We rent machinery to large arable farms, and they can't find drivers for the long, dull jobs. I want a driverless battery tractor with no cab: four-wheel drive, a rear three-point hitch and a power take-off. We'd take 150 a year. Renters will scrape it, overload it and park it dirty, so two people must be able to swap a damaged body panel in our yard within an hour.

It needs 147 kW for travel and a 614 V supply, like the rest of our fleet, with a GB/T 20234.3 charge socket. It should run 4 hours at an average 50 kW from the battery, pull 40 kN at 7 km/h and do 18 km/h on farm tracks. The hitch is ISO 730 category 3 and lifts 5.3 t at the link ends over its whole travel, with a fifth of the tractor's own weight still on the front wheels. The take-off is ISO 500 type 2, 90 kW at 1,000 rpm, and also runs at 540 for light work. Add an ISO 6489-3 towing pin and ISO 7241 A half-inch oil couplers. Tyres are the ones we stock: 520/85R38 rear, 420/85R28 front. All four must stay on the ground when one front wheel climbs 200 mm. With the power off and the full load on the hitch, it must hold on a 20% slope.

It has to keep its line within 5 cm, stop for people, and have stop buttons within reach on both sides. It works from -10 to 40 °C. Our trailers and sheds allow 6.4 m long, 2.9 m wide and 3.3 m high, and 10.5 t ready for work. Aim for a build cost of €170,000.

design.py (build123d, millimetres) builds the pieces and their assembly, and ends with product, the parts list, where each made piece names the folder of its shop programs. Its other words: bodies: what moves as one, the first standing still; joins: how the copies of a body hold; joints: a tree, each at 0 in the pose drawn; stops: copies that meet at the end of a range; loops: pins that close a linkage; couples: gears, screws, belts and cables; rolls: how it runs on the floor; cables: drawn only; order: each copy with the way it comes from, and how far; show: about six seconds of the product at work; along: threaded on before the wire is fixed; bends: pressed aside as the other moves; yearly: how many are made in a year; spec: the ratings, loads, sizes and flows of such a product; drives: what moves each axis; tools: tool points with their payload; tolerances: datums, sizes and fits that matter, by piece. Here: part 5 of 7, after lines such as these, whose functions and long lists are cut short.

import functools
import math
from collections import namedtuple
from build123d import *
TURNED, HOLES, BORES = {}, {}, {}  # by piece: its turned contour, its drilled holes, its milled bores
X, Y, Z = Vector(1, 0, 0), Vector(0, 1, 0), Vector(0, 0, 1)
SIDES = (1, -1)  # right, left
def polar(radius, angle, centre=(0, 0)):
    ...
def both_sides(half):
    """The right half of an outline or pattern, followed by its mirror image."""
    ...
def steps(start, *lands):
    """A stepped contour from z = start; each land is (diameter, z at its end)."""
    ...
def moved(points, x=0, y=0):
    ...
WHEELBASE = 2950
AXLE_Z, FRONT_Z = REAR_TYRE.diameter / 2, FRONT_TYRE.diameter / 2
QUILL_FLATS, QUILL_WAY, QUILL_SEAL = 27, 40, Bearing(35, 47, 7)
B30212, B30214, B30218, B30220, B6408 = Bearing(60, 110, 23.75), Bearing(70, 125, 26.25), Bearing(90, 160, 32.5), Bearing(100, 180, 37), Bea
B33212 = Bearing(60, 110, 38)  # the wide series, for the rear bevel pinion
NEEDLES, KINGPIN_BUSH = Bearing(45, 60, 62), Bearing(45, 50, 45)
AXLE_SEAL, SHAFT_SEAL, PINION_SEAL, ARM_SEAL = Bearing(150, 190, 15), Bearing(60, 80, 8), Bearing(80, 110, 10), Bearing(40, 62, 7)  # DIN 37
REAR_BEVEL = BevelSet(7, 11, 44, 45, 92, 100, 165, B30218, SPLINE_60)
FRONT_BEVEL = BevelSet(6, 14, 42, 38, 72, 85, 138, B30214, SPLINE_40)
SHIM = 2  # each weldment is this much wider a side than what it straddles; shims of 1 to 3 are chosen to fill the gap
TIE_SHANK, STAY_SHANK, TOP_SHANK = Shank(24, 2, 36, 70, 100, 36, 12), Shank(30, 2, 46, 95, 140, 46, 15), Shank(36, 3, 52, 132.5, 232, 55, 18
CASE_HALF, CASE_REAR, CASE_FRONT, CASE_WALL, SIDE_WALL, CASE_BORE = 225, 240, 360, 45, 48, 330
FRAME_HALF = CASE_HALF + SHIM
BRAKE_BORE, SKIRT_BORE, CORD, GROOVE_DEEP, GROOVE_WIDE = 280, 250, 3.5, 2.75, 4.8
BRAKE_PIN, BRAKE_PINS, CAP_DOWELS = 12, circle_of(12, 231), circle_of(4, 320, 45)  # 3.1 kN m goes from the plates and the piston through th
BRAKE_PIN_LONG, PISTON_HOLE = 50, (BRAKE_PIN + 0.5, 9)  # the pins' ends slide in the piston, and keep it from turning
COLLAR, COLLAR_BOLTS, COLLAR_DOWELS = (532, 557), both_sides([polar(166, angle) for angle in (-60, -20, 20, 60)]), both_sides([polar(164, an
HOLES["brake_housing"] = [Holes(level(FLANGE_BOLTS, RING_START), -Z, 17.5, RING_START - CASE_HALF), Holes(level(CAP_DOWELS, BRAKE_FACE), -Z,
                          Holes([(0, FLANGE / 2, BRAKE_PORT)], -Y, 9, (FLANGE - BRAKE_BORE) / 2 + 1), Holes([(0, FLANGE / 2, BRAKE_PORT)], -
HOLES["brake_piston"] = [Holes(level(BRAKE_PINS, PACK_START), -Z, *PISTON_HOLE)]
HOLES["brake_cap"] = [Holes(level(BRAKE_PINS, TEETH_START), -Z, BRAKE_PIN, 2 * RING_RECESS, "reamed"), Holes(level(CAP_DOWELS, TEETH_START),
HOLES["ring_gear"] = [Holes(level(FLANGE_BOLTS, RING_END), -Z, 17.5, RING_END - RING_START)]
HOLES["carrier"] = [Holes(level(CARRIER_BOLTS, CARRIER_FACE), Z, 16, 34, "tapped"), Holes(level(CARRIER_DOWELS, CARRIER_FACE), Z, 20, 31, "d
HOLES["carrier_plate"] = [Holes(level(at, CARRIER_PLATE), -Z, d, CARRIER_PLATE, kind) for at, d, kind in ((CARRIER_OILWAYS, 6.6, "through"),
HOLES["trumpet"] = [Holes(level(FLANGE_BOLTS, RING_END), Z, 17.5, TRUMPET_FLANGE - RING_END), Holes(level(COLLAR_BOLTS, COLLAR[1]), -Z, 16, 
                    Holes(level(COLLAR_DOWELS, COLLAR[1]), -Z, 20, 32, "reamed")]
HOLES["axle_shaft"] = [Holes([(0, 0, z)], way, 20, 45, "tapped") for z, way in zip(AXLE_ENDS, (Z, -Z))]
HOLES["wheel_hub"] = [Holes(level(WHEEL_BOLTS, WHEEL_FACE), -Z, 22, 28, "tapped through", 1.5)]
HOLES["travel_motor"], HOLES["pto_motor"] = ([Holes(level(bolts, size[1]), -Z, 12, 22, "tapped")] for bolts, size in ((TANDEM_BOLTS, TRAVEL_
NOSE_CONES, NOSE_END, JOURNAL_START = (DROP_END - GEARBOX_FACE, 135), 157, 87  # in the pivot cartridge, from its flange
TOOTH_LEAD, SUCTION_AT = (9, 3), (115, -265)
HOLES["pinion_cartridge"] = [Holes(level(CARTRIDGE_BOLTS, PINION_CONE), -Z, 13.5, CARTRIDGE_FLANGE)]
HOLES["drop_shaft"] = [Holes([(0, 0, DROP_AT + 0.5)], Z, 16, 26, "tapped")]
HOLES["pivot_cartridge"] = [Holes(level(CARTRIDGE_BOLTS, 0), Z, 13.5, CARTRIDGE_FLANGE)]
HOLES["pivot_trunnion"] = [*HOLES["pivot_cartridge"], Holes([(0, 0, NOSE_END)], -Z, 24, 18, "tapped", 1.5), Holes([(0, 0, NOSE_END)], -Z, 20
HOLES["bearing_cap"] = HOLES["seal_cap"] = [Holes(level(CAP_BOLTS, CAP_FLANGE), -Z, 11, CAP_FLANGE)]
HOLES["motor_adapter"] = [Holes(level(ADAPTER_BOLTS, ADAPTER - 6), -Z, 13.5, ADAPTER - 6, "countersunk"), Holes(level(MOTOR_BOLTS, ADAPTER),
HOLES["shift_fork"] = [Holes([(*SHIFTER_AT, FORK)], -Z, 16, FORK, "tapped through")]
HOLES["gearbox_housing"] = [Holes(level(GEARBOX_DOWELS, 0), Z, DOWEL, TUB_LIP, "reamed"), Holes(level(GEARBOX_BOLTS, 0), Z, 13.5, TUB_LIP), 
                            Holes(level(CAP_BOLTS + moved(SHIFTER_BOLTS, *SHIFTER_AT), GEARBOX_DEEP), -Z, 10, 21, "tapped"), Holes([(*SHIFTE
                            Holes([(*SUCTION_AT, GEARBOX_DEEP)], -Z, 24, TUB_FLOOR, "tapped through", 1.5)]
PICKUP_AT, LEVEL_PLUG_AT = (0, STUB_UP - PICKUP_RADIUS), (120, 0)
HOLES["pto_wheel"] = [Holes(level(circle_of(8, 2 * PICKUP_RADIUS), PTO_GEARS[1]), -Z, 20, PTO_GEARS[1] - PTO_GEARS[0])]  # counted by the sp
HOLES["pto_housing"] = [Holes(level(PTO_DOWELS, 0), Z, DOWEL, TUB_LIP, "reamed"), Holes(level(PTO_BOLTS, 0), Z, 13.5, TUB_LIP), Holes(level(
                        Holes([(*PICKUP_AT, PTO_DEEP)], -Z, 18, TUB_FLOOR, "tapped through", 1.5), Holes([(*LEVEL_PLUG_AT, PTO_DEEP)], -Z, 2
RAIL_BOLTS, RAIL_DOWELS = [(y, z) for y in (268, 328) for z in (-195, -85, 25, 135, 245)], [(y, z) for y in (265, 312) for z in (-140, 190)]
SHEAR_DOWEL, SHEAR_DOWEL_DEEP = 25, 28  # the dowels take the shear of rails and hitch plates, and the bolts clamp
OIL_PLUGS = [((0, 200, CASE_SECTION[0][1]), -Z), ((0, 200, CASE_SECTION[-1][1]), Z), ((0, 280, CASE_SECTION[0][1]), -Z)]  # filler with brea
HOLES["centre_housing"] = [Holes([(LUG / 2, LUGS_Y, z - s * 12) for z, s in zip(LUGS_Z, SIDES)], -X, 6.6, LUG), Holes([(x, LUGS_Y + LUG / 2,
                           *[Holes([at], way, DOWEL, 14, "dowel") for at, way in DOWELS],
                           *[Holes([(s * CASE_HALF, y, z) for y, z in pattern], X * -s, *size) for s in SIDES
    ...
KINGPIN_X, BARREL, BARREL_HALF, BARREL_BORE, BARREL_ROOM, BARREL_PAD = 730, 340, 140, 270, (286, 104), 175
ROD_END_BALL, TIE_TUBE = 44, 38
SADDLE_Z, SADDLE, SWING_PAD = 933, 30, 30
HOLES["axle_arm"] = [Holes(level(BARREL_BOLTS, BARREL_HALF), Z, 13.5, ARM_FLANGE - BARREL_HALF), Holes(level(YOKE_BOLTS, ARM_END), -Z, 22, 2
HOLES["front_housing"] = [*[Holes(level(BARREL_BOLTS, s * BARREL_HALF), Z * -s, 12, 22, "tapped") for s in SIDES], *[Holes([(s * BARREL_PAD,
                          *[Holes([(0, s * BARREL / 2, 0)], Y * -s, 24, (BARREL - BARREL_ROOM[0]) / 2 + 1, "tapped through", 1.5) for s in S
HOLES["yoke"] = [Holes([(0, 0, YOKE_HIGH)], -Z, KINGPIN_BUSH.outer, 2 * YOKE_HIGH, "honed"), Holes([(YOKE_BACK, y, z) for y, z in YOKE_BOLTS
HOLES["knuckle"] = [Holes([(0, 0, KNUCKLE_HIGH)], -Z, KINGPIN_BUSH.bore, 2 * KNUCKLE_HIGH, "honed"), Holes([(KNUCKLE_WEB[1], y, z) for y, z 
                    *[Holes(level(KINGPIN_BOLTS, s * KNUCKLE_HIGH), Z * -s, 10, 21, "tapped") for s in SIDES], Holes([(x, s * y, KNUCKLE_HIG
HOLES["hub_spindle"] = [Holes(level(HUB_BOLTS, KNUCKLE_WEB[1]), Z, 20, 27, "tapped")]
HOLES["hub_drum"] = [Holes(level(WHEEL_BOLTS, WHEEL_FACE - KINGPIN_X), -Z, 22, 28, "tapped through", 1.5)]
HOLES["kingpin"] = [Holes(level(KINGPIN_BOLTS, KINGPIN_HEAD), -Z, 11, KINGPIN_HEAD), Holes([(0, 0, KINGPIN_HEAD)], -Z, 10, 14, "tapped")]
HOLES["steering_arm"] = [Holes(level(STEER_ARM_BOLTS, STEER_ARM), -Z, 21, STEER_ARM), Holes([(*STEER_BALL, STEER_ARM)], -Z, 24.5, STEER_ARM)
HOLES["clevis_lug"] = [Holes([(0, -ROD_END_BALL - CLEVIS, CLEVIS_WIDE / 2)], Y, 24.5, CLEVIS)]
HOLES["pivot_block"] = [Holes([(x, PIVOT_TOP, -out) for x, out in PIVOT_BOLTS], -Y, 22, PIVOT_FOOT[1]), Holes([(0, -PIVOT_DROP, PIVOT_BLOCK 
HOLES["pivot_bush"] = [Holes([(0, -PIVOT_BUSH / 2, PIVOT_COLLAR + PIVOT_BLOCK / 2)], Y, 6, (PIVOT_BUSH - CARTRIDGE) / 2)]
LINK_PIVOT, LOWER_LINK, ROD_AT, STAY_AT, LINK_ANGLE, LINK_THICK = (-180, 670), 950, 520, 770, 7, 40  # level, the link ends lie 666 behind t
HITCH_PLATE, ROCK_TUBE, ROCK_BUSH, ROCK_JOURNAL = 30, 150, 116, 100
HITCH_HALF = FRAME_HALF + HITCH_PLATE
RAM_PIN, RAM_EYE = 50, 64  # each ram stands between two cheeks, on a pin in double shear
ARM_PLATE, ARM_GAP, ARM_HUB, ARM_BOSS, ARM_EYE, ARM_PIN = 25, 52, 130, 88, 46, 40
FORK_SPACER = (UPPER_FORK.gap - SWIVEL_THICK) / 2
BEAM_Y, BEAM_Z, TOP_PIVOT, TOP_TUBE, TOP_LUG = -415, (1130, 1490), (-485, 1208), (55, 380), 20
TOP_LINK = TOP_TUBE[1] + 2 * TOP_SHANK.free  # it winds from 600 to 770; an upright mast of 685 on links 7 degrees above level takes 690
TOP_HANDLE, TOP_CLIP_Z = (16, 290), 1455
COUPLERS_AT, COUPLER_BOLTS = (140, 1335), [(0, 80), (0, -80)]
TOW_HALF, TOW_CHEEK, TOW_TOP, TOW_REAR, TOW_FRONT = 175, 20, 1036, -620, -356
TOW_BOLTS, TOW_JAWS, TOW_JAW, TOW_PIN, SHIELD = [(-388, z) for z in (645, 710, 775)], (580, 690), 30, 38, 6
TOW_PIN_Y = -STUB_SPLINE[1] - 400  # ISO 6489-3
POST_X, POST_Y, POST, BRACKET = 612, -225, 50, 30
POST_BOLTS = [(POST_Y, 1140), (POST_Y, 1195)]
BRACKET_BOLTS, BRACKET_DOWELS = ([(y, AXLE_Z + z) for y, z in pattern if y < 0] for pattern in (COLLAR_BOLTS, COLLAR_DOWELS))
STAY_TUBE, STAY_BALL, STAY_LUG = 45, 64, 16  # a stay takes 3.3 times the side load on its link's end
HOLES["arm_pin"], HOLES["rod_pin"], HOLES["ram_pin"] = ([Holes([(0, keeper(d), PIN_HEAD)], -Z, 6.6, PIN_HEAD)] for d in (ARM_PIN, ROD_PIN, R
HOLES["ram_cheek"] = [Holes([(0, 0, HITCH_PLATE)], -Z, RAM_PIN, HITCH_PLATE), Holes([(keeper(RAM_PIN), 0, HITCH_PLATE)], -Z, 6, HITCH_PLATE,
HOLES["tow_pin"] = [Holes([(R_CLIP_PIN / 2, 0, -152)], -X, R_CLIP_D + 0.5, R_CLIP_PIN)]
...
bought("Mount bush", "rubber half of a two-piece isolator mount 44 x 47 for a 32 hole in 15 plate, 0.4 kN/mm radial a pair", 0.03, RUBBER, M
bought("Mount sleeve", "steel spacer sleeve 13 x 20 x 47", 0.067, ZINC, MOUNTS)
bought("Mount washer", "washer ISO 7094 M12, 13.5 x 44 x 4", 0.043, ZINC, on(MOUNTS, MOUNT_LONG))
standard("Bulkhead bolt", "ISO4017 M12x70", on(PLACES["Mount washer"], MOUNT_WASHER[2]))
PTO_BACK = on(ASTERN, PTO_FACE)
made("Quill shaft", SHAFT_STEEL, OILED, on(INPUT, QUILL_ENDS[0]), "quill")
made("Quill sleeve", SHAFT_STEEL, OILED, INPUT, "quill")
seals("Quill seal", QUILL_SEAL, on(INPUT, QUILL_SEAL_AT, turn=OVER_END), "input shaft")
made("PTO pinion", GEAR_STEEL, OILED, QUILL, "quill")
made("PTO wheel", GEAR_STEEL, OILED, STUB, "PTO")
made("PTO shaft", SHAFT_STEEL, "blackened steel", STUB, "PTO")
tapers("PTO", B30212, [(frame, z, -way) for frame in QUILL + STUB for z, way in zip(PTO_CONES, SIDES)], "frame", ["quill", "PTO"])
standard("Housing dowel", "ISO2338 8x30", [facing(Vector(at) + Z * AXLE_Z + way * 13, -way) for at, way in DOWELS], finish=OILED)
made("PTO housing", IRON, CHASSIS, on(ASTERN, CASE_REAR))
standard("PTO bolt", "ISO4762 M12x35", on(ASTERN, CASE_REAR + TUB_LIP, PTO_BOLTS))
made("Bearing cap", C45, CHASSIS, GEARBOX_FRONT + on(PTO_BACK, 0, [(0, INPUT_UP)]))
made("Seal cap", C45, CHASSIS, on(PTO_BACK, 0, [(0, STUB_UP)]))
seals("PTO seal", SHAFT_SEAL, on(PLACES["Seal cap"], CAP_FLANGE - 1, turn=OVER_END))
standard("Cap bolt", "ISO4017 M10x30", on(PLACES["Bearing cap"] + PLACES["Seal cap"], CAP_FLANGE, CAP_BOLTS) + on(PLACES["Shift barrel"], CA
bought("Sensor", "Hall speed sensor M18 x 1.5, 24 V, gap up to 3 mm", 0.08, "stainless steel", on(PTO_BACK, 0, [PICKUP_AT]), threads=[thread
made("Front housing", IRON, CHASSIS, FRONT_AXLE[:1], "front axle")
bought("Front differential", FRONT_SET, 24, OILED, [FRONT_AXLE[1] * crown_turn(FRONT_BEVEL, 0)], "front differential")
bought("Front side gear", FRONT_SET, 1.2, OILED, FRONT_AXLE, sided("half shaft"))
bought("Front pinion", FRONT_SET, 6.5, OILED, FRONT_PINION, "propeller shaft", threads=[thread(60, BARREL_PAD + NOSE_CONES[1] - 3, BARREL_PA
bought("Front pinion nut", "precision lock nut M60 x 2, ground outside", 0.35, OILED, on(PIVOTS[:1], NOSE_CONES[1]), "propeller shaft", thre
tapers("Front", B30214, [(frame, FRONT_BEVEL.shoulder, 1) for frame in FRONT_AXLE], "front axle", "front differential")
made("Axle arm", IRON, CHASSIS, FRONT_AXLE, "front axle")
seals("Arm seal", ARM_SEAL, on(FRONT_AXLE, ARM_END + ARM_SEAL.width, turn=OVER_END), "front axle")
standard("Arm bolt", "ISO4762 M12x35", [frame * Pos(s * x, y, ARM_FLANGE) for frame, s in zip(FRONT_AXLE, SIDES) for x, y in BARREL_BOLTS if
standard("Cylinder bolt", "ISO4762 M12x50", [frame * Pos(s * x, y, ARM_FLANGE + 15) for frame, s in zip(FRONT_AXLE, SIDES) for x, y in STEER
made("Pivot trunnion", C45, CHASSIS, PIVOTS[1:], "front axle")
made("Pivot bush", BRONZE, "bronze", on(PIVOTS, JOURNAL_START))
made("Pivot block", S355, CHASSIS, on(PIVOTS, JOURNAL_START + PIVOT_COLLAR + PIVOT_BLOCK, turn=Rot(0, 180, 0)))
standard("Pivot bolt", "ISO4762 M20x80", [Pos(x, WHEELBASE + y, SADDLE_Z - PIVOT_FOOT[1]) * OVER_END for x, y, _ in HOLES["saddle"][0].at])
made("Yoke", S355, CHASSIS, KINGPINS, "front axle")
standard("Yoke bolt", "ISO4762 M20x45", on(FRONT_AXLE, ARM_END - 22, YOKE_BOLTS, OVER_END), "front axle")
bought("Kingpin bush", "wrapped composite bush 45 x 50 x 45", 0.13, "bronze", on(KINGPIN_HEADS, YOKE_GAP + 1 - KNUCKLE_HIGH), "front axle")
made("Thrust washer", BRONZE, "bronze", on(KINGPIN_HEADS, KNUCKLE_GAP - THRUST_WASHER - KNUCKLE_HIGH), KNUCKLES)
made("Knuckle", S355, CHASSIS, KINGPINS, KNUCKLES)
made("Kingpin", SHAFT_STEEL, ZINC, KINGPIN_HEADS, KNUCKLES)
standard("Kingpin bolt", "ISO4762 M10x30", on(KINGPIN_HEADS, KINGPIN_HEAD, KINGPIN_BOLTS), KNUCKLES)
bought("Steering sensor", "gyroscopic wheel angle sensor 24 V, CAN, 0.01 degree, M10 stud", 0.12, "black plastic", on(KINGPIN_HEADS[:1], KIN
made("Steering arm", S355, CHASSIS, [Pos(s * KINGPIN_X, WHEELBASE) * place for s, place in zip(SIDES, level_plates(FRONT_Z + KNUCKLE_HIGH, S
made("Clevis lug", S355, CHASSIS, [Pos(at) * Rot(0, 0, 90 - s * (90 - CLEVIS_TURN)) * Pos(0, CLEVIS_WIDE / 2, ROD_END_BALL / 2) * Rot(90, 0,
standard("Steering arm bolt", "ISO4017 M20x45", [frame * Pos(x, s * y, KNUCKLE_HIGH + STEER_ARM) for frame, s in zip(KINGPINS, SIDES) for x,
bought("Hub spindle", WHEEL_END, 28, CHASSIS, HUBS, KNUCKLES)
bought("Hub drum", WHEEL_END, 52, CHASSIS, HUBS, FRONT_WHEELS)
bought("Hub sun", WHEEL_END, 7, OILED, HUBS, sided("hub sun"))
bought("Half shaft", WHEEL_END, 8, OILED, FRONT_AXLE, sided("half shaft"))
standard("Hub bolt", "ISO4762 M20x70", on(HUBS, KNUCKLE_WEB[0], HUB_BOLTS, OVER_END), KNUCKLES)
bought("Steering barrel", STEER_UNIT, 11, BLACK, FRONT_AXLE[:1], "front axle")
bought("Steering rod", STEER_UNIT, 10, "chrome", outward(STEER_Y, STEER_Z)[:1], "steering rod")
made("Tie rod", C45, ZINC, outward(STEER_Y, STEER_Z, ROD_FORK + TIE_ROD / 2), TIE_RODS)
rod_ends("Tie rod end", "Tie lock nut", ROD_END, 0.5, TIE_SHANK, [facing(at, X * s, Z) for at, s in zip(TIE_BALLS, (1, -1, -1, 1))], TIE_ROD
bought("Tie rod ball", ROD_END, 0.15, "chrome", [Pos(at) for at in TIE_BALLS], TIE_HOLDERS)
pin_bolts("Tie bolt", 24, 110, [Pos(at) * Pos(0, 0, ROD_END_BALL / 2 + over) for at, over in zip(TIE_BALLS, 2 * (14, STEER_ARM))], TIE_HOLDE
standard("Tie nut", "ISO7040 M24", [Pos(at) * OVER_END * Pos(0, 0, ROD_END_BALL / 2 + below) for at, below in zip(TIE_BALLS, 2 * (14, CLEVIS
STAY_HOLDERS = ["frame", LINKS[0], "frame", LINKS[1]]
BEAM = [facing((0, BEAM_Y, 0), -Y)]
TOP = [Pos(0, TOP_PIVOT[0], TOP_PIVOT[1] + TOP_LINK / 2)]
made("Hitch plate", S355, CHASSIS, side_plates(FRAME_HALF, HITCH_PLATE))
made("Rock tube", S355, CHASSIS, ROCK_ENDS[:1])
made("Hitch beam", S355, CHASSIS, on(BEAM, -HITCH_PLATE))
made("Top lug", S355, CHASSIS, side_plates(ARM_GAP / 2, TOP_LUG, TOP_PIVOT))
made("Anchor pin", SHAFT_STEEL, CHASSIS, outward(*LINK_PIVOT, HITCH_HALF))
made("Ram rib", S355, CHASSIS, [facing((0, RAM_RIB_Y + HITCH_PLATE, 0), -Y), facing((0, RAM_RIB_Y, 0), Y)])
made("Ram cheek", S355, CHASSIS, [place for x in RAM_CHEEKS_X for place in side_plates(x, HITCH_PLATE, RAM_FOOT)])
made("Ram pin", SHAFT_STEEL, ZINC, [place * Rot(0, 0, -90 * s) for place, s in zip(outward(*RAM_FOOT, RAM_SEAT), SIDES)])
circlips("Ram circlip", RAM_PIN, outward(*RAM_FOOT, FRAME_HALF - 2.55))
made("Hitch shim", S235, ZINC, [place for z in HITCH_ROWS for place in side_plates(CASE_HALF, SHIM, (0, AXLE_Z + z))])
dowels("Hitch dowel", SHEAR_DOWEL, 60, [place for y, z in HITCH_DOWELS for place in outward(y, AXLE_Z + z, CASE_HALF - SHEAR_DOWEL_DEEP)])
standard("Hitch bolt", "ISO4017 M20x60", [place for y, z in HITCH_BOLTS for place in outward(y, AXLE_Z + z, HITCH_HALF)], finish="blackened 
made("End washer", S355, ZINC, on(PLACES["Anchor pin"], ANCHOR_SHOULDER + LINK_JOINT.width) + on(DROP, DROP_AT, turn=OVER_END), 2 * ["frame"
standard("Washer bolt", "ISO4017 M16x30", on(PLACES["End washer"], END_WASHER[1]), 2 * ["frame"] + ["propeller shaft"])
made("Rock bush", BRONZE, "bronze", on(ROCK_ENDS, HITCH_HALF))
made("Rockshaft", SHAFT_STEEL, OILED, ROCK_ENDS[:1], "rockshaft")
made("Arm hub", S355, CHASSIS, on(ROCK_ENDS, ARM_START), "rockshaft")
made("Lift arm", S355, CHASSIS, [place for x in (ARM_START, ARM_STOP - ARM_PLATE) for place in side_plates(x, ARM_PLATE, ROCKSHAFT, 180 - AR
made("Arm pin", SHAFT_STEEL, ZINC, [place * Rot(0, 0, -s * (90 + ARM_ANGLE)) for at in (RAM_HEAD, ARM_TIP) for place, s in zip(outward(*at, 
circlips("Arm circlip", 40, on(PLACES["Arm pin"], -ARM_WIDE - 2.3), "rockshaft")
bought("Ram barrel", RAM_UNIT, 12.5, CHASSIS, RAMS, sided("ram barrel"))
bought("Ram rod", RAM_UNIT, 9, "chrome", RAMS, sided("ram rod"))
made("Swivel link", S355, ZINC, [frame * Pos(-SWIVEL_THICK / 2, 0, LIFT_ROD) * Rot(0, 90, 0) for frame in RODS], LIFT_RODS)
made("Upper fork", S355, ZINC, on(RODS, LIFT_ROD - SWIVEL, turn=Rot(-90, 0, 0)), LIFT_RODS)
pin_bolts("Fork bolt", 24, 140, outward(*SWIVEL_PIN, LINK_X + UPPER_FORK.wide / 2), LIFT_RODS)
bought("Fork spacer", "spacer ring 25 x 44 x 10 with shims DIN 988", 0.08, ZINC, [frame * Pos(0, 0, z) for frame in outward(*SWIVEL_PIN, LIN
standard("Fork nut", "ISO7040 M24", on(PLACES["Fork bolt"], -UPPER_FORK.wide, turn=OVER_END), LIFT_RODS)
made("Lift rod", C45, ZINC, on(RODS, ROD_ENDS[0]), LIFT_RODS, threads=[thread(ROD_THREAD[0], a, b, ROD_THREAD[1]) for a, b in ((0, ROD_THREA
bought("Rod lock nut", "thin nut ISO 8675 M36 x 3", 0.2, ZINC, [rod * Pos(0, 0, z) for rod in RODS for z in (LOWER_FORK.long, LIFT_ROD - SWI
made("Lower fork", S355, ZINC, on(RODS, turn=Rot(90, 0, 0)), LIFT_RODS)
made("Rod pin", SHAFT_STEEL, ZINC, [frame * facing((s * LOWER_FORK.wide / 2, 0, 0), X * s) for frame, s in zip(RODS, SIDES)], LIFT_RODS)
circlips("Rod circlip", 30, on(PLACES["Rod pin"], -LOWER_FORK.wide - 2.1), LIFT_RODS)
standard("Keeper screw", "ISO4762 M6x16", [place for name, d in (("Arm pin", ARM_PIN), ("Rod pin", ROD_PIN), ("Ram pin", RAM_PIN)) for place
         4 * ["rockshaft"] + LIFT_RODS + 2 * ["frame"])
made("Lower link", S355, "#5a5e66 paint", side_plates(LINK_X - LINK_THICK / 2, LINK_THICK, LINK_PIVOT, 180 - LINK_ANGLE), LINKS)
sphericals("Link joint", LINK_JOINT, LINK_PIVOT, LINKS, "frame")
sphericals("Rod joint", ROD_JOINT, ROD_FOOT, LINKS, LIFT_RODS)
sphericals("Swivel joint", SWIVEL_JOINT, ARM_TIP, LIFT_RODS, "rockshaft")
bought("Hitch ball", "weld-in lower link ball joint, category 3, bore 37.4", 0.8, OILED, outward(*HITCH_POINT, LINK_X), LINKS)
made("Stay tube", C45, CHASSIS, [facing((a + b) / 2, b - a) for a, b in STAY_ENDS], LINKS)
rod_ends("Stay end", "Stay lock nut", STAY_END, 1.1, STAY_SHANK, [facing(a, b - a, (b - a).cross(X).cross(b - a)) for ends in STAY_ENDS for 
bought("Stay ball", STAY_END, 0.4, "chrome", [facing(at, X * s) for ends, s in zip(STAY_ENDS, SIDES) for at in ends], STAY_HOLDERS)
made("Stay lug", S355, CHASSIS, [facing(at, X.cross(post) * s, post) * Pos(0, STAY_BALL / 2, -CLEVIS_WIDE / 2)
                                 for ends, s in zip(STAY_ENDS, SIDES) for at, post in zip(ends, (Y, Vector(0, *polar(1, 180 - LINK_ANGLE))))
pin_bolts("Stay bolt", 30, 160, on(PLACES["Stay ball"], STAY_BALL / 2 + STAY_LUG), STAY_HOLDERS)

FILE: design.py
bought("Stay nut", "nylon-insert nut ISO 7040 M30", 0.24, ZINC, [place * OVER_END * Pos(0, 0, STAY_BALL / 2 + thick) for place, thick in zip(PLACES["Stay ball"], 2 * (BRACKET, LINK_THICK))], STAY_HOLDERS,
       threads=[thread(30, 0, 33, male=False)])
made("Axle bracket", S355, CHASSIS, side_plates(COLLAR[1], BRACKET))
standard("Bracket bolt", "ISO4762 M16x55", [place for at in BRACKET_BOLTS for place in outward(*at, COLLAR[1] + BRACKET)], finish="blackened steel")
dowels("Bracket dowel", 20, 50, [place for at in BRACKET_DOWELS for place in outward(*at, COLLAR[0] + 2)])
made("Top tube", S355, CHASSIS, TOP, "top link")
made("Top handle", S235, CHASSIS, [TOP[0] * Rot(0, 90, 0) * Pos(0, 0, -TOP_HANDLE[1] / 2)], "top link")
rod_ends("Top link end", "Top lock nut", "pair of top link ball ends, category 3, bore 32, M36 x 3, right-hand and left-hand", 3, TOP_SHANK,
         [TOP[0] * turn * Pos(0, 0, -TOP_LINK / 2) for turn in (Location(), OVER_END)], "top link")
made("Top pin", SHAFT_STEEL, ZINC, outward(*TOP_PIVOT, ARM_GAP / 2 + TOP_LUG)[:1])
circlips("Top circlip", 32, on(PLACES["Top pin"], -ARM_GAP - 2 * TOP_LUG - 2.1))
bought("Top link clip", "rubber tool clip for 55 mm tube, 250 N pull-out", 0.12, RUBBER, on(BEAM, 0, [(0, TOP_CLIP_Z)]), material="rubber EPDM")
bought("Coupler bank", "two-spool remote valve 24 V, CAN, with four quick couplers ISO 7241 A 1/2", 5, CHASSIS, on(BEAM, 0, both_sides([COUPLERS_AT])))
standard("Beam screw", "ISO4762 M8x20", on(PLACES["Coupler bank"], 8, COUPLER_BOLTS) + on(PLACES["Top link clip"], 8))
made("Tow cheek", S355, CHASSIS, side_plates(TOW_HALF, TOW_CHEEK))
made("Tow pad", S355, CHASSIS, side_plates(TOW_HALF + TOW_CHEEK, HITCH_PLATE))
made("Tow jaw", S355, CHASSIS, [Pos(0, 0, z) for z in TOW_JAWS])
made("PTO shield", S235, CHASSIS, [Pos(0, 0, TOW_TOP - SHIELD)])
made("Tow shim", S235, ZINC, side_plates(CASE_HALF, SHIM))
standard("Tow bolt", "ISO4017 M24x60", [place for at in TOW_BOLTS for place in outward(*at, HITCH_HALF)], finish="blackened steel")
made("Tow pin", SHAFT_STEEL, ZINC, [Pos(0, TOW_PIN_Y, TOW_JAWS[1] + TOW_JAW)], "tow pin")
bought("Tow clip", "R-clip 6 mm, for 26 to 32 mm pin, DIN11024, zinc-plated", 0.062, ZINC, on(PLACES["Tow pin"], HOLES["tow_pin"][0].at[0][2]), "tow pin", material="spring steel")

# ---- Oil and grease. The housings' flanges, caps and the bolts through them are closed with anaerobic sealant
FILLER, DRAIN, OIL_RETURN = (facing(Vector(at) + Z * AXLE_Z, -way, Y) for at, way in OIL_PLUGS)
bought("Breather", "breather plug M24 x 1.5 taper, with filter", 0.07, ZINC, [FILLER, Pos(0, WHEELBASE, FRONT_Z + BARREL / 2)], ["frame", "front axle"], threads=[thread(24, 0, -14, 1.5)])
bought("Oil plug", "screw plug DIN 908 M24 x 1.5 with sealing ring", 0.08, ZINC, on(PTO_BACK, 0, [LEVEL_PLUG_AT]) + on(PIVOTS[1:], NOSE_END), ["frame", "front axle"], threads=[thread(24, 0, -14, 1.5)])
bought("Drain plug", "taper plug DIN 906 M24 x 1.5", 0.03, ZINC, [DRAIN, Pos(0, WHEELBASE, FRONT_Z - BARREL / 2) * OVER_END], ["frame", "front axle"], threads=[thread(24, 0, -12, 1.5)])
bought("Oil union", "elbow union with taper stud M24 x 1.5", 0.16, ZINC, on(GEARBOX_FRONT, 0, [SUCTION_AT]) + [OIL_RETURN], threads=[thread(24, 0, -14, 1.5)])
bought("Grease nipple", "grease nipple M10x1, DIN 71412 A, straight", 0.006, ZINC, [place * facing(HOLES[folder(name)][-1].at[0], -HOLES[folder(name)][-1].way) for name in ("Rock tube", "Pivot block") for place in PLACES[name]],
       threads=[thread(10, 0, -5.5, 1)])

# ---- Frame
made("Right rail", S355, CHASSIS, HERE)
made("Left rail", S355, CHASSIS, HERE)
made("Rail shim", S235, ZINC, side_plates(CASE_HALF, SHIM, (0, AXLE_Z)))
dowels("Rail dowel", SHEAR_DOWEL, 50, [place for y, z in RAIL_DOWELS for place in outward(y, AXLE_Z + z, CASE_HALF - SHEAR_DOWEL_DEEP)])
standard("Rail bolt", "ISO4017 M20x45", [place for y, z in RAIL_BOLTS for place in outward(y, AXLE_Z + z, FRAME_HALF + RAIL)])
made("Bulkhead", S355, CHASSIS, [facing((0, BULKHEAD_Y, 0), Y)])
made("Shear plate", S355, CHASSIS, [Pos(0, y, RAIL_TOP) for y in PACKS_Y])
made("Saddle", S355, CHASSIS, [Pos(0, WHEELBASE, SADDLE_Z)])
made("Saddle web", S355, CHASSIS, [facing((0, WHEELBASE + s * SADDLE_HALF, 0), Y * s) for s in SIDES])
made("Swing pad", S355, CHASSIS, [Pos(s * 148, WHEELBASE, SADDLE_Z - SWING_PAD) for s in SIDES])
made("Nose plate", S355, CHASSIS, [facing((0, RAIL_END, 0), Y)])
made("Pack bearer", S355, CHASSIS, [Pos(0, y + dy, RAIL_TOP) for y in PACKS_Y for _, dy in PACK_BOLTS[:2]])
made("Hoop bearer", S355, CHASSIS, [Pos(0, y, RAIL_TOP) for y in HOOPS_Y])
made("Nose bearer", S355, CHASSIS, [Pos(0, NOSE_HOOP_Y, RAIL_TOP)])
made("Front deck", S235, CHASSIS, [Pos(0, 0, RAIL_TOP)])
made("Cooler post", S235, CHASSIS, [Pos(*at, COOLER_Z - COOLER_POST[3] / 2) * Rot(0, 90, 0) * Pos(0, 0, -COOLER_POST[1] / 2) for at in COOLER_POSTS])
made("Cooler tray", S235, CHASSIS, [Pos(0, COOLER_Y, COOLER_Z)])
made("Right shelf", S235, CHASSIS, HERE)
made("Left shelf", S235, CHASSIS, HERE)
standard("Shelf bolt", "ISO4017 M12x20", [place for at in SHELF_BOLTS for place in outward(*at, FRAME_HALF + RAIL + SHELF)])
made("Bracket plate", S355, CHASSIS, on(PLACES["Nose plate"], NOSE_PLATE))
standard("Nose bolt", "ISO4017 M20x40", on(PLACES["Bracket plate"], NOSE_PLATE, NOSE_BOLTS))
made("Bumper arm", S355, CHASSIS, side_plates(BUMPER_ARM_X, RAIL))
made("Bumper", S355, CHASSIS, [Pos(0, BUMPER_Y, BUMPER_Z - BUMPER[1] / 2)])
made("Sensor shelf", S235, CHASSIS, [Pos(0, 0, SENSOR_SHELF_Z)])
bought("Safety edge", f"self-adhesive safety contact edge {BUMPER[3]} mm, 8k2, 24 V", 5, RUBBER, [Pos(0, BUMPER_Y + BUMPER[0] / 2, BUMPER_Z)], material="rubber EPDM")
bought("Front weight", "suitcase weight for tractors, 50 kg", 50, CHASSIS, [place for k in range(WEIGHTS) for place in side_plates(BUMPER_ARM_X + RAIL + k * WEIGHT_THICK, WEIGHT_THICK, (BRACKET_Y, BRACKET_TOP))], material="cast iron")
WEIGHT_GRIP = RAIL + WEIGHTS * WEIGHT_THICK
pin_bolts("Weight bolt", 24, 340, outward(*moved([WEIGHT_BOLT], BRACKET_Y, BRACKET_TOP)[0], BUMPER_ARM_X + WEIGHT_GRIP), "frame")
standard("Weight nut", "ISO7040 M24", on(PLACES["Weight bolt"], -WEIGHT_GRIP, turn=OVER_END))

# ---- Supply, control, hydraulics and cooling
ON_DECK, ABOUT = [Pos(0, 0, RAIL_TOP + DECK)], Rot(0, 0, 180)
TANK_BASE = [Pos(*TANK_AT, SHELF_Z + TANK_FOOT[2])]
bought("Battery pack", "liquid-cooled LiFePO4 traction pack 614 V 124 kWh with BMS, thermistors, 4 kW heating films, fuse and service disconnect", 860, "#4a4f57 paint", [Pos(0, y, DECK_Z) for y in PACKS_Y])
standard("Pack bolt", "ISO4017 M16x50", on(PLACES["Battery pack"], PACK_FOOT, PACK_BOLTS))
standard("Pack nut", "ISO7040 M16", on(PLACES["Pack bolt"], -PACK_FOOT - BEARER[2], turn=OVER_END))
for name, what, kg, places in (
        ("Travel inverter", "liquid-cooled traction inverter 750 V 400 A", 22, outward(*INVERTERS_AT[0], FRAME_HALF + RAIL)[:1]),
        ("PTO inverter", "liquid-cooled traction inverter 750 V 300 A", 22, outward(*INVERTERS_AT[1], FRAME_HALF + RAIL)[:1]),
        ("Valve block", "proportional valve block 24 V 200 bar with relief: steering, hitch, brake release 70 bar, range and front clutch 20 bar, carry-over to the remote valves", 48, outward(*VALVES_AT, FRAME_HALF + RAIL)[1:]),
        ("Pump controller", "dual motor controller 750 V 2 x 30 A", 7, on(HERE, SHELF_Z, [SHELF_CASES["Pump controller"]], Rot(0, 0, 90))),
        ("DC converter", "isolated DC/DC converter 600 V to 27 V 3 kW", 7, on(HERE, SHELF_Z, [SHELF_CASES["DC converter"]], Rot(0, 0, 90))),
        ("High-voltage box", "high-voltage box 750 V 500 A with contactors, precharge, fuses and insulation monitor", 24, on(HERE, TRAY_Z + RIVET_HEAD, [TRAY_CASES["High-voltage box"]], ABOUT)),
        ("Low-voltage box", "distribution box 24 V 125 A with electronic fuses reset over CAN, two-channel safety relay and radio stop receiver", 4, on(HERE, TRAY_Z + RIVET_HEAD, [TRAY_CASES["Low-voltage box"]], ABOUT)),
        ("Guidance computer", "guidance computer 24 V 60 W with dual-antenna RTK receiver, inertial unit and radios", 3.5, on(HERE, TRAY_Z + RIVET_HEAD, [TRAY_CASES["Guidance computer"]], ABOUT)),
        ("Coolant pump", "brushless coolant pump 24 V 200 W", 2, [ON_DECK[0] * Pos(*at) * Rot(0, 0, 90 * s) for at, s in zip(COOLANT_PUMPS, SIDES)]),
        ("Header tank", "coolant header tank 5 l with pressure cap, filled", 6, on(ON_DECK, 0, [DECK_CASES["Header tank"]], ABOUT)),
        ("Junction box", "front fuse and relay box 24 V 100 A, CAN", 1.2, on(ON_DECK, 0, [DECK_CASES["Junction box"]], ABOUT)),
        ("Lube pump", "electric gear pump 24 V 250 W, 20 l/min, with spin-on filter and pressure switch", 7, outward(*SWITCH_AT, FRAME_HALF + RAIL)[1:]),
        ("Main switch", "lockable battery main switch 24 V 250 A in a sealed box", 0.8, outward(*SWITCH_AT, FRAME_HALF + RAIL)[:1]),
        ("Horn", "start and reversing alarm 24 V 10 W, 107 dB", 0.4, on(ON_DECK, 0, [DECK_CASES["Horn"]])),
        ("Lidar", "16-line lidar 24 V 10 W", 0.9, on(PLACES["Sensor shelf"], SENSOR_SHELF, [SENSORS_AT["Lidar"]])),
        ("Radar", "77 GHz radar 24 V 7 W", 0.35, on(PLACES["Sensor shelf"], 0, [SENSORS_AT["Radar"]], Rot(0, 180, 0)) + [RADAR_SEAT.location])):
    bought(name, what, kg, "aluminium" if kg > 6 else "black plastic", places, material="aluminium")
bought("Auxiliary battery", "AGM battery 12 V 80 Ah with hold-down foot and 125 A terminal fuse", 23, "black plastic", on(HERE, SHELF_Z, BATTERIES_AT), material="PP")
bought("Pump unit", "dual-motor hydraulic pump unit 600 V 2 x 15 kW, 200 bar, 80 l/min", 68, BLACK, on(HERE, SHELF_Z, [PUMP_AT], ABOUT))
made("Tank floor", S235, CHASSIS, TANK_BASE)
made("Tank wall", S235, CHASSIS, [TANK_BASE[0] * Pos(0, 0, TANK[2]) * Rot(0, 0, angle) for angle in (0, 180)])
made("Tank lid", S235, CHASSIS, on(TANK_BASE, TANK[2]))
made("Tank foot", S235, CHASSIS, on(TANK_BASE, -TANK_FOOT[2], [(x, 0) for x, _ in TANK_BOLTS[::2]]))
made("Tank boss", S235, CHASSIS, on(PLACES["Tank lid"], TANK_WALL, TANK_BOSSES))
bought("Filler cap", "filler breather M33 x 2 with dipstick", 0.2, "black plastic", on(PLACES["Tank boss"][:1], 14), threads=[thread(33, 0, -18, 2)])
bought("Tank filter", "in-tank oil filter with dip pipe and side port, M33 x 2", 0.9, ZINC, on(PLACES["Tank boss"][1:], 14), threads=[thread(33, 0, -18, 2)])
COOLER = "brushless fan motor 24 V 600 W with finger guard on a two-circuit aluminium radiator 640 x 480"
bought("Radiator", COOLER, 19, BLACK, [facing((0, NOSE_HOOP_Y + POST / 2 + RIVET_HEAD, RADIATOR_Z), Y)], material="aluminium")
bought("Fan", COOLER, 1.2, "black plastic", on(PLACES["Radiator"], -50.2), "fan", material="PA6-GF30")
OIL_COOLER = "brushless fan motor 24 V 400 W with finger guard on a two-circuit aluminium oil cooler 640 x 480, 400 W/K, with cold bypass"
bought("Oil cooler", OIL_COOLER, 24, BLACK, [PLACES["Cooler tray"][0] * Pos(0, 0, DECK) * COOLER_FOOT.inverse()], material="aluminium")
bought("Oil fan", OIL_COOLER, 1.2, "black plastic", on(PLACES["Oil cooler"], -50.2), "oil fan", material="PA6-GF30")
standard("Cooler screw", "ISO4762 M8x16", on(PLACES["Cooler tray"], DECK + CASE_FOOT, COOLER_BOLTS))
CONTROL = on(ON_DECK, 0, [CONTROLLER_AT])
made("Controller case", "aluminium 6061-T6", "anodised aluminium", CONTROL)
made("Lid gasket", "rubber EPDM", RUBBER, on(CONTROL, CONTROLLER[2]))
made("Controller lid", "aluminium 5052-H32", "anodised aluminium", on(PLACES["Lid gasket"], GASKET_FITTED))
standard("Lid screw", "ISO7045 M4x12", on(PLACES["Controller lid"], CONTROLLER_LID, LID_SCREWS))
bought("Board standoff", "male-female hexagon standoff M3 x 8 + 5, brass", 0.002, "brass", on(CONTROL, CONTROLLER_FLOOR, BOARD_HOLES), material="brass", threads=[thread(3, 0, -5), thread(3, BOARD_UP, BOARD_UP - 6, male=False)])
made("Controller board", "FR4", "green", on(CONTROL, CONTROLLER_FLOOR + BOARD_UP))
standard("Board screw", "ISO7045 M3x6", on(PLACES["Controller board"], BOARD[2], BOARD_HOLES))
bought("Controller gland", "cable gland M20 x 1.5, 6 to 12 mm", 0.012, "black plastic", [CONTROL[0] * facing(at, -Y) for at in HOLES["controller_case"][-1].at], material="PA6", threads=[thread(20, 0, -10, 1.5)])
MOUNTED = {**{name: case_bolts(name) for name in CASES}, "Auxiliary battery": BATTERY_BOLTS, "Pump unit": PUMP_BOLTS, "Controller case": CONTROLLER_BOLTS, "Radiator": moved(RADIATOR_BOLTS, y=-RADIATOR_Z),
           "Tank foot": [(0, y) for _, y in TANK_BOLTS[:2]]}
CASE_SCREWS, TRAY_SCREWS = ([(name, place) for name, pattern in MOUNTED.items() if (name in [*TRAY_CASES, "Radiator"]) == thin for place in on(PLACES[name], CASE_FOOT, pattern)] for thin in (False, True))
standard("Case screw", "ISO4762 M8x16", [place for _, place in CASE_SCREWS])
standard("Tray screw", "ISO4762 M8x25", [place for _, place in TRAY_SCREWS])
bought("Tray nut", "M8 steel rivet insert with a flat head, for 3 to 5.5 mm, as set", 0.0073, ZINC, on(PLACES["Tray screw"], -CASE_FOOT - RIVET_HEAD), threads=[rivet_thread(8)])
standard("Earth screw", "ISO4762 M8x16", [Pos(*BODY_EARTH, TRAY_Z), Pos(*CHASSIS_EARTH, SHELF_Z)])
standard("Earth nut", "ISO7040 M8", on(PLACES["Earth screw"][:1], -TRAY, turn=OVER_END))

# ---- Body frame
DOORS, FIXED_PANELS = sided("door"), [panel for panel in FIXINGS if panel != "door"]
HINGES = [Pos(s * DOOR_HINGE[0], DOOR_HINGE[1]) for s in SIDES]
made("Rear hoop", S235, BLACK, [Pos(0, POST_Y)])
made("Middle hoop", S235, BLACK, [Pos(0, y) for y in HOOPS_Y])
made("Nose hoop", S235, BLACK, [Pos(0, NOSE_HOOP_Y)])
made("Hoop foot", S235, BLACK, [Pos(s * x, y, DECK_Z) * Rot(0, 0, 90 - 90 * s) for x, y in ((POST_X, HOOPS_Y[0]), (POST_X, HOOPS_Y[1]), (NOSE_POST_X, NOSE_HOOP_Y)) for s in SIDES])
standard("Foot bolt", "ISO4017 M12x35", on(PLACES["Hoop foot"], FOOT[2], FOOT_BOLTS))
standard("Foot nut", "ISO7040 M12", on(PLACES["Foot bolt"], -FOOT[2] - BEARER[2], turn=OVER_END))
standard("Post bolt", "ISO4762 M12x20", [place for at in POST_BOLTS for place in outward(*at, WALL_X - POST + HOOP_WALL)], finish="blackened steel")
made("Wheel roof", S235, BLACK, level_plates(BELT_Z, BELT_PLATE))
made("Belt plate", S235, BLACK, level_plates(BELT_Z, BELT_PLATE))
made("Inner wall", S235, BLACK, side_plates(WALL_X, INNER_WALL))
made("Right mudguard", S235, BLACK, [Pos(0, 0, AXLE_Z)])
made("Left mudguard", S235, BLACK, [Pos(0, 0, AXLE_Z)])
made("Rear tray", S235, BLACK, HERE)
made("Radar bracket", S235, BLACK, HERE)
for name in ("Catch outrigger", "Hinge outrigger", "Nose outrigger"):
    made(name, S355, BLACK, level_plates(OUTRIGGER_Z, OUTRIGGER))
standard("Door stop", "ISO4762 M8x20", on(HERE, LOW[0], both_sides([polar(DOOR_STOP, 180, DOOR_HINGE)])))
standard("Stop nut", "ISO7040 M8", on(PLACES["Door stop"], -OUTRIGGER, turn=OVER_END))
bought("Door catch", "magnetic door catch 120 N", 0.08, "black plastic", [Pos(s * CATCH_AT[0], CATCH_AT[1], LOW[0]) * Rot(0, 0, 90 - 90 * s) for s in SIDES])
standard("Catch screw", "ISO4762 M6x25", on(PLACES["Door catch"], CATCH[2], CATCH_SCREWS))
made("Lower door rib", S235, BLACK, level_plates(RIBS_Z[0], RIB), DOORS)
made("Upper door rib", S235, BLACK, level_plates(RIBS_Z[1], RIB), DOORS)
made("Skirt stay", S235, BLACK, [place for s in SIDES for panel in FIXINGS for place in skirt_places(panel, s)], [body for door in DOORS for body in ("frame", door, door)])
made("Hinge bar", S235, BLACK, on(HINGES, (sum(RIBS_Z) + RIB) / 2), DOORS)
bought("Hinge screw", "shoulder screw ISO 7379 16 x 12, M12", 0.06, ZINC, [place for hinge in HINGES for place in (hinge * Pos(0, 0, RIBS_Z[1] + RIB + HINGE_SHOULDER), hinge * Pos(0, 0, RIBS_Z[0] - HINGE_SHOULDER) * OVER_END)], DOORS, threads=[thread(12, -HINGE_SHOULDER, -HINGE_SHOULDER - 18)])
bought("Hinge washer", "PTFE thrust washer 16 x 32 x 2", 0.003, "white plastic", [hinge * Pos(0, 0, z) for hinge in HINGES for z in (LOW[0], RIBS_Z[1] + RIB)], DOORS, material="PTFE")
FIXING_OWNERS = [(panel, k) for k in range(2) for panel in FIXINGS for _ in FIXINGS[panel]]
FIXING_BODIES = [DOORS[k] if panel == "door" else "frame" for panel, k in FIXING_OWNERS]
bought("Skin washer", "EPDM sealing washer 8 x 22 x 1.8 with bonded stainless back", 0.003, RUBBER, fixings(FIXINGS), FIXING_BODIES, material="rubber EPDM")
standard("Skin screw", "ISO7380 M8x25", on(PLACES["Skin washer"], SKIN_SEAL), FIXING_BODIES, "stainless steel")
made("Skin pad", "rubber EPDM", RUBBER, on(PLACES["Skin washer"], -SKIN - PAD[1]), FIXING_BODIES)
made("Skin tab", S235, BLACK, on(PLACES["Skin pad"], -TAB[2]), FIXING_BODIES)

# ---- Skin, lamps and aerials
for name in ("Tail shell", "Hood", "Bonnet", "Nose panel"):
    made(name, "ABS", BLUE, HERE)
for hand, s, door in zip(("Right", "Left"), SIDES, DOORS):
    made(hand + " quarter panel", "ABS", BLUE, HERE)
    made(hand + " door", "ABS", BLUE, HERE, door)
    made(hand + " wing", "ABS", BLUE, HERE)
    made(hand + " trim", "ABS", PALE, [TRIM_PLANE.location])
    made(hand + " lamp surround", "ASA", "black plastic", [on_facet(s, out=LAMP_BACK + GLUE_LINE)])
    made(hand + " lamp lens", "acrylic", "#c4261f plastic", [on_facet(s, out=LAMP_BACK + GLUE_LINE)])
made("Trim block", "ABS", "grey plastic", [on_facet(s, 270, 56) for s in SIDES])
made("Lamp back", "ABS", PALE, [on_facet(1), on_facet(-1, out=LAMP_BACK) * Rot(0, 180, 0)])
bought("Lamp grommet", "push-in cable seal 10 x 10, for 6 mm cable", 0.001, RUBBER, [on_facet(s, *LAMP_LEAD) for s in SIDES], material="rubber EPDM")
made("Lamp board", "FR4", "green", [on_facet(s, *LAMP_CENTRE, LAMP_BACK) * Rot(0, 0, 90 - 90 * s) for s in SIDES])
standard("Lamp board screw", "TAPPING 2.9x9.5", on(PLACES["Lamp board"], BOARD[2], LAMP_BOARD_HOLES))
standard("Lamp screw", "TAPPING 4.8x16", [on_facet(s, *at, -SKIN) * OVER_END for s in SIDES for at in LAMP_SCREWS])
made("Rear panel", S235, WHITE, [facing((0, PANEL_Y - PANEL_GAP, 0), -Y)])
standard("Panel screw", "ISO7380 M10x25", on(PLACES["Rear panel"], PANEL, PANEL_SCREWS), finish="blackened steel")
bought("Panel nut", "M10 steel rivet insert with a flat head, for 3.5 to 6 mm, as set", 0.0114, ZINC, on(PLACES["Rear panel"], -PANEL_GAP, PANEL_SCREWS), threads=[rivet_thread(10)])
bought("Charge inlet", "DC charge inlet GB/T 20234.3, 750 V 250 A, with flap and brass inserts", 1.6, "#15152a plastic", on(PLACES["Rear panel"], PANEL, [INLET_AT]), material="PA6-GF30 V0")
bought("Blanking plug", "domed push-in blanking plug for a 22 mm hole", 0.007, "white plastic", on(PLACES["Rear panel"], PANEL, [BLANK_AT]), material="TPE")
standard("Inlet screw", "ISO4762 M6x12", on(PLACES["Charge inlet"], -PANEL, INLET_SCREWS, OVER_END))
ROOF = {name: [on_roof(x, y) for _, x, y in spots] for name, spots in ROOF_FITTINGS.items()}
LATCH_UNIT, LATCHES = "quarter-turn latch 22 mm with knob, end stops and spring detent", sided("latch")
FITTINGS = []  # copy, the panel it stands on, its place, its body
for name, what, kg, finish, places, panels in (
        ("Camera", "dome camera 24 V 3 W", 0.3, "#b9bec4 plastic", ROOF["Rear camera"] + on(ROOF["Front camera"], turn=ABOUT), ["Tail shell", "Bonnet"]),
        ("Radio aerial", "UHF whip aerial for corrections and remote control", 0.3, "black plastic", ROOF["Radio aerial"], ["Hood"]),
        ("Satellite antenna", "multi-band GNSS antenna", 0.5, "white plastic", ROOF["Satellite antenna"], ["Hood", "Bonnet"]),
        ("Stub aerial", "mobile network stub aerial", 0.12, "#e4e2d2 plastic", ROOF["Stub aerial"], 2 * ["Hood"]),
        ("Headlamp", "LED work lamp 24 V 40 W", 0.7, "white plastic", [on_nose(*at) for at in both_sides([HEADLAMP_AT])], 2 * ["Nose panel"]),
        ("Stop button", "emergency stop button 22 mm, 40 mm head, sealed, two channels", 0.06, "red plastic", [on_surface(flank_point, *at, s) for at in STOP_BUTTONS.values() for s in SIDES],
         [f"{hand.title()} {panel}" for panel in STOP_BUTTONS for hand in HANDS]),
        ("Door latch", LATCH_UNIT, 0.05, "black plastic", [on_surface(flank_point, *HANDLE_AT, s) for s in SIDES], ["Right door", "Left door"])):
    bodies = DOORS if name == "Door latch" else len(places) * ["frame"]
    bought(name, what, kg, finish, on(places, SKIN_SEAL), bodies, material="ASA", threads=[thread(STUD, 0, -20, 1.5)])
    FITTINGS += zip(copies(name), panels, places, bodies)
bought("Stud washer", "EPDM sealing washer 22 x 33 x 1.8", 0.001, RUBBER, [place for _, _, place, _ in FITTINGS], [body for *_, body in FITTINGS], material="rubber EPDM")
bought("Stud nut", "panel nut M22 x 1.5", 0.012, ZINC, on(PLACES["Stud washer"], -SKIN - 0.05, turn=OVER_END), [body for *_, body in FITTINGS], threads=[thread(STUD, 0, 6, 1.5, False)])
bought("Door knob", LATCH_UNIT, 0.07, "black plastic", [place * Rot(0, 0, 90 + 90 * s) for place, s in zip(PLACES["Door latch"], SIDES)], LATCHES)
made("Latch cam", S355, ZINC, on(PLACES["Door knob"], -SPINDLE - CAM), LATCHES)
standard("Cam screw", "ISO4017 M6x12", on(PLACES["Latch cam"], turn=OVER_END), LATCHES)


def placed(name, piece):
    return [place * piece for place in PLACES[name]]


if __name__ == "__main__":
    assembly = Compound(children=[
        *placed("Centre housing", make_centre_housing()),  # Centre housing
        *placed("Rear differential", differential(REAR_BEVEL)),  # Rear differential
        *placed("Rear side gear", side_gear(REAR_BEVEL)),  # Rear side gear
        *placed("Pinion shaft", make_pinion_shaft()),  # Pinion shaft
        *placed("Differential cup", cup(B30218)),  # Differential cup
        *placed("Differential cone", cone(B30218)),  # Differential cone
        *placed("Brake housing", make_brake_housing()),  # Brake housing
        *placed("Brake spring", make_brake_spring()),  # Brake spring
        *placed("Brake piston", make_brake_piston()),  # Brake piston
        *placed("Brake cap", make_brake_cap()),  # Brake cap
        *placed("Piston ring", o_ring(BRAKE_BORE)),  # Piston ring
        *placed("Cap ring", o_ring(BRAKE_BORE)),  # Cap ring
        *placed("Skirt ring", o_ring(SKIRT_BORE)),  # Skirt ring
        *placed("Brake disc", make_brake_disc()),  # Brake disc
        *placed("Brake plate", make_brake_plate()),  # Brake plate
        *placed("Brake pin", dowel(BRAKE_PIN, BRAKE_PIN_LONG)),  # Brake pin
        *placed("Cap dowel", dowel(BRAKE_PIN, 30)),  # Cap dowel
        *placed("Brake union", elbow(12)),  # Brake union
        *placed("Sun shaft", make_sun_shaft()),  # Sun shaft
        *placed("Ring gear", make_ring_gear()),  # Ring gear
        *placed("Planet", make_planet()),  # Planet
        *placed("Planet bearing", sleeve(NEEDLES)),  # Planet bearing
        *placed("Planet pin", make_planet_pin()),  # Planet pin
        *placed("Planet circlip", circlip(45)),  # Planet circlip
        *placed("Carrier", make_carrier()),  # Carrier
        *placed("Planet washer", make_planet_washer()),  # Planet washer
        *placed("Carrier plate", make_carrier_plate()),  # Carrier plate
        *placed("Carrier dowel", dowel(20, 50)),  # Carrier dowel
        *placed("Carrier bolt", fastener("ISO4017 M16x50")),  # Carrier bolt
        *placed("Trumpet", make_trumpet()),  # Trumpet
        *placed("Trumpet bolt", fastener("ISO4762 M16x200")),  # Trumpet bolt
        *placed("Axle cup", cup(B30220)),  # Axle cup
        *placed("Axle cone", cone(B30220)),  # Axle cone
        *placed("Axle seal", lip_seal(AXLE_SEAL)),  # Axle seal
        *placed("Axle shaft", make_axle_shaft()),  # Axle shaft
        *placed("Wheel hub", make_wheel_hub()),  # Wheel hub
        *placed("End plate", make_end_plate()),  # End plate
        *placed("End bolt", fastener("ISO4017 M20x50")),  # End bolt

        *placed("Rear tyre", make_rear_tyre()),  # Rear tyre
        *placed("Rear rim", make_rear_rim()),  # Rear rim
        *placed("Rear disc", make_rear_disc()),  # Rear disc
        *placed("Front tyre", make_front_tyre()),  # Front tyre
        *placed("Front rim", make_front_rim()),  # Front rim
        *placed("Front disc", make_front_disc()),  # Front disc
        *placed("Wheel bolt", make_wheel_bolt()),  # Wheel bolt
        *placed("Pinion cartridge", make_pinion_cartridge()),  # Pinion cartridge
        *placed("Pinion cup", cup(B33212)),  # Pinion cup
        *placed("Pinion cone", cone(B33212)),  # Pinion cone
        *placed("Pinion nut", shaft_nut(11)),  # Pinion nut
        *placed("Pinion cartridge bolt", fastener("ISO4762 M12x30")),  # Pinion cartridge bolt
        *placed("Range wheel", make_range_wheel()),  # Range wheel
        *placed("Shift fork", make_shift_fork()),  # Shift fork
        *placed("Shift barrel", make_shift_barrel()),  # Shift barrel
        *placed("Shift rod", make_shift_rod()),  # Shift rod
        *placed("Input shaft", make_input_shaft()),  # Input shaft
        *placed("Input cup", cup(B30212)),  # Input cup
        *placed("Input cone", cone(B30212)),  # Input cone
        *placed("Drop gear", make_drop_gear()),  # Drop gear
        *placed("Gear circlip", circlip(50)),  # Gear circlip
        *placed("Nose bearing outer ring", ball_ring(B6408, True)),  # Nose bearing outer ring
        *placed("Nose bearing inner ring", ball_ring(B6408, False)),  # Nose bearing inner ring
        *placed("Gearbox housing", make_gearbox_housing()),  # Gearbox housing
        *placed("Gearbox bolt", fastener("ISO4762 M12x35")),  # Gearbox bolt
        *placed("Pivot cartridge", make_pivot_cartridge()),  # Pivot cartridge
        *placed("Cartridge bolt", fastener("ISO4762 M12x30")),  # Cartridge bolt
        *placed("Drop cup", cup(B30212)),  # Drop cup
        *placed("Drop cone", cone(B30212)),  # Drop cone
        *placed("Drop seal", lip_seal(PINION_SEAL)),  # Drop seal
        *placed("Drop shaft", make_drop_shaft()),  # Drop shaft
        *placed("Clutch case", make_clutch_case()),  # Clutch case
        *placed("Clutch rotor", make_clutch_rotor()),  # Clutch rotor
        *placed("Clutch bolt", fastener("ISO4762 M12x120")),  # Clutch bolt
        *placed("Cardan shaft", make_cardan_shaft()),  # Cardan shaft
        *placed("Motor adapter", make_motor_adapter()),  # Motor adapter
        *placed("Adapter bolt", fastener("ISO10642 M12x65")),  # Adapter bolt
        *placed("Input seal", lip_seal(SHAFT_SEAL)),  # Input seal
        *placed("Travel motor", make_travel_motor()),  # Travel motor
        *placed("Travel rotor", make_travel_rotor()),  # Travel rotor
        *placed("PTO motor", make_pto_motor()),  # PTO motor
        *placed("PTO rotor", make_pto_rotor()),  # PTO rotor
        *placed("Motor bolt", fastener("ISO4762 M12x35")),  # Motor bolt
        *placed("Mount bush", make_mount_bush()),  # Mount bush
        *placed("Mount sleeve", plate(disc(*MOUNT_SLEEVE), MOUNT_LONG)),  # Mount sleeve
        *placed("Mount washer", plate(disc(*MOUNT_WASHER[:2]), MOUNT_WASHER[2])),  # Mount washer
        *placed("Bulkhead bolt", fastener("ISO4017 M12x70")),  # Bulkhead bolt
        *placed("Quill shaft", make_quill_shaft()),  # Quill shaft
        *placed("Quill sleeve", make_quill_sleeve()),  # Quill sleeve
        *placed("Quill seal", lip_seal(QUILL_SEAL)),  # Quill seal
        *placed("PTO pinion", make_pto_pinion()),  # PTO pinion
        *placed("PTO wheel", make_pto_wheel()),  # PTO wheel
        *placed("PTO shaft", make_pto_shaft()),  # PTO shaft
        *placed("PTO cup", cup(B30212)),  # PTO cup
        *placed("PTO cone", cone(B30212)),  # PTO cone
        *placed("Housing dowel", round_part(steps(0, (8, 30)), (), 1)),  # Housing dowel
        *placed("PTO housing", make_pto_housing()),  # PTO housing
        *placed("PTO bolt", fastener("ISO4762 M12x35")),  # PTO bolt
        *placed("Bearing cap", make_bearing_cap()),  # Bearing cap
        *placed("Seal cap", make_seal_cap()),  # Seal cap
        *placed("PTO seal", lip_seal(SHAFT_SEAL)),  # PTO seal
        *placed("Cap bolt", fastener("ISO4017 M10x30")),  # Cap bolt
        *placed("Sensor", make_sensor()),  # Sensor
        *placed("Front housing", make_front_housing()),  # Front housing
        *placed("Front differential", differential(FRONT_BEVEL)),  # Front differential
        *placed("Front side gear", side_gear(FRONT_BEVEL)),  # Front side gear
        *placed("Front pinion", make_front_pinion()),  # Front pinion
        *placed("Front pinion nut", shaft_nut(NOSE_END - NOSE_CONES[1])),  # Front pinion nut
        *placed("Front cup", cup(B30214)),  # Front cup
        *placed("Front cone", cone(B30214)),  # Front cone
        *placed("Axle arm", make_axle_arm()),  # Axle arm
        *placed("Arm seal", lip_seal(ARM_SEAL)),  # Arm seal
        *placed("Arm bolt", fastener("ISO4762 M12x35")),  # Arm bolt
        *placed("Cylinder bolt", fastener("ISO4762 M12x50")),  # Cylinder bolt
        *placed("Pivot trunnion", make_pivot_trunnion()),  # Pivot trunnion
        *placed("Pivot bush", make_pivot_bush()),  # Pivot bush
        *placed("Pivot block", make_pivot_block()),  # Pivot block
        *placed("Pivot bolt", fastener("ISO4762 M20x80")),  # Pivot bolt
        *placed("Yoke", make_yoke()),  # Yoke
        *placed("Yoke bolt", fastener("ISO4762 M20x45")),  # Yoke bolt
        *placed("Kingpin bush", sleeve(KINGPIN_BUSH)),  # Kingpin bush
        *placed("Thrust washer", make_thrust_washer()),  # Thrust washer
        *placed("Knuckle", make_knuckle()),  # Knuckle
        *placed("Kingpin", make_kingpin()),  # Kingpin
        *placed("Kingpin bolt", fastener("ISO4762 M10x30")),  # Kingpin bolt
        *placed("Steering sensor", round_part(steps(-10, (10, 0), (44, 26)))),  # Steering sensor
        *placed("Steering arm", make_steering_arm()),  # Steering arm
        *placed("Clevis lug", make_clevis_lug()),  # Clevis lug
        *placed("Steering arm bolt", fastener("ISO4017 M20x45")),  # Steering arm bolt
        *placed("Hub spindle", make_hub_spindle()),  # Hub spindle
        *placed("Hub drum", make_hub_drum()),  # Hub drum
        *placed("Hub sun", make_hub_sun()),  # Hub sun
        *placed("Half shaft", make_half_shaft()),  # Half shaft
        *placed("Hub bolt", fastener("ISO4762 M20x70")),  # Hub bolt
        *placed("Steering barrel", make_steering_barrel()),  # Steering barrel
        *placed("Steering rod", make_steering_rod()),  # Steering rod
        *placed("Tie rod", make_tie_rod()),  # Tie rod
        *placed("Tie rod end", make_tie_rod_end()),  # Tie rod end
        *placed("Tie rod end LH", make_tie_rod_end()),  # Tie rod end LH
        *placed("Tie lock nut", thin_nut(TIE_SHANK)),  # Tie lock nut
        *placed("Tie lock nut LH", thin_nut(TIE_SHANK)),  # Tie lock nut LH
        *placed("Tie rod ball", ball(24.1, 42, ROD_END_BALL)),  # Tie rod ball
        *placed("Tie bolt", fastener("ISO4014 M24x110")),  # Tie bolt
        *placed("Tie nut", lock_nut(24)),  # Tie nut
        *placed("Hitch plate", make_hitch_plate()),  # Hitch plate
        *placed("Rock tube", make_rock_tube()),  # Rock tube
        *placed("Hitch beam", make_hitch_beam()),  # Hitch beam
        *placed("Top lug", make_top_lug()),  # Top lug
        *placed("Anchor pin", make_anchor_pin()),  # Anchor pin
        *placed("Ram rib", make_ram_rib()),  # Ram rib
        *placed("Ram cheek", make_ram_cheek()),  # Ram cheek
        *placed("Ram pin", make_ram_pin()),  # Ram pin
        *placed("Ram circlip", circlip(RAM_PIN)),  # Ram circlip
        *placed("Hitch shim", make_hitch_shim()),  # Hitch shim
        *placed("Hitch dowel", dowel(SHEAR_DOWEL, 60)),  # Hitch dowel
        *placed("Hitch bolt", fastener("ISO4017 M20x60")),  # Hitch bolt
        *placed("End washer", make_end_washer()),  # End washer
        *placed("Washer bolt", fastener("ISO4017 M16x30")),  # Washer bolt
        *placed("Rock bush", make_rock_bush()),  # Rock bush
        *placed("Rockshaft", make_rockshaft()),  # Rockshaft
        *placed("Arm hub", make_arm_hub()),  # Arm hub
        *placed("Lift arm", make_lift_arm()),  # Lift arm
        *placed("Arm pin", make_arm_pin()),  # Arm pin
        *placed("Arm circlip", circlip(40)),  # Arm circlip
        *placed("Ram barrel", make_ram_barrel()),  # Ram barrel
        *placed("Ram rod", make_ram_rod()),  # Ram rod
        *placed("Swivel link", make_swivel_link()),  # Swivel link
        *placed("Upper fork", make_upper_fork()),  # Upper fork
        *placed("Fork bolt", fastener("ISO4014 M24x140")),  # Fork bolt
        *placed("Fork spacer", plate(disc(44, 25), FORK_SPACER)),  # Fork spacer
        *placed("Fork nut", lock_nut(24)),  # Fork nut
        *placed("Lift rod", make_lift_rod()),  # Lift rod
        *placed("Rod lock nut", nut(36, 55, 18)),  # Rod lock nut
        *placed("Lower fork", make_lower_fork()),  # Lower fork
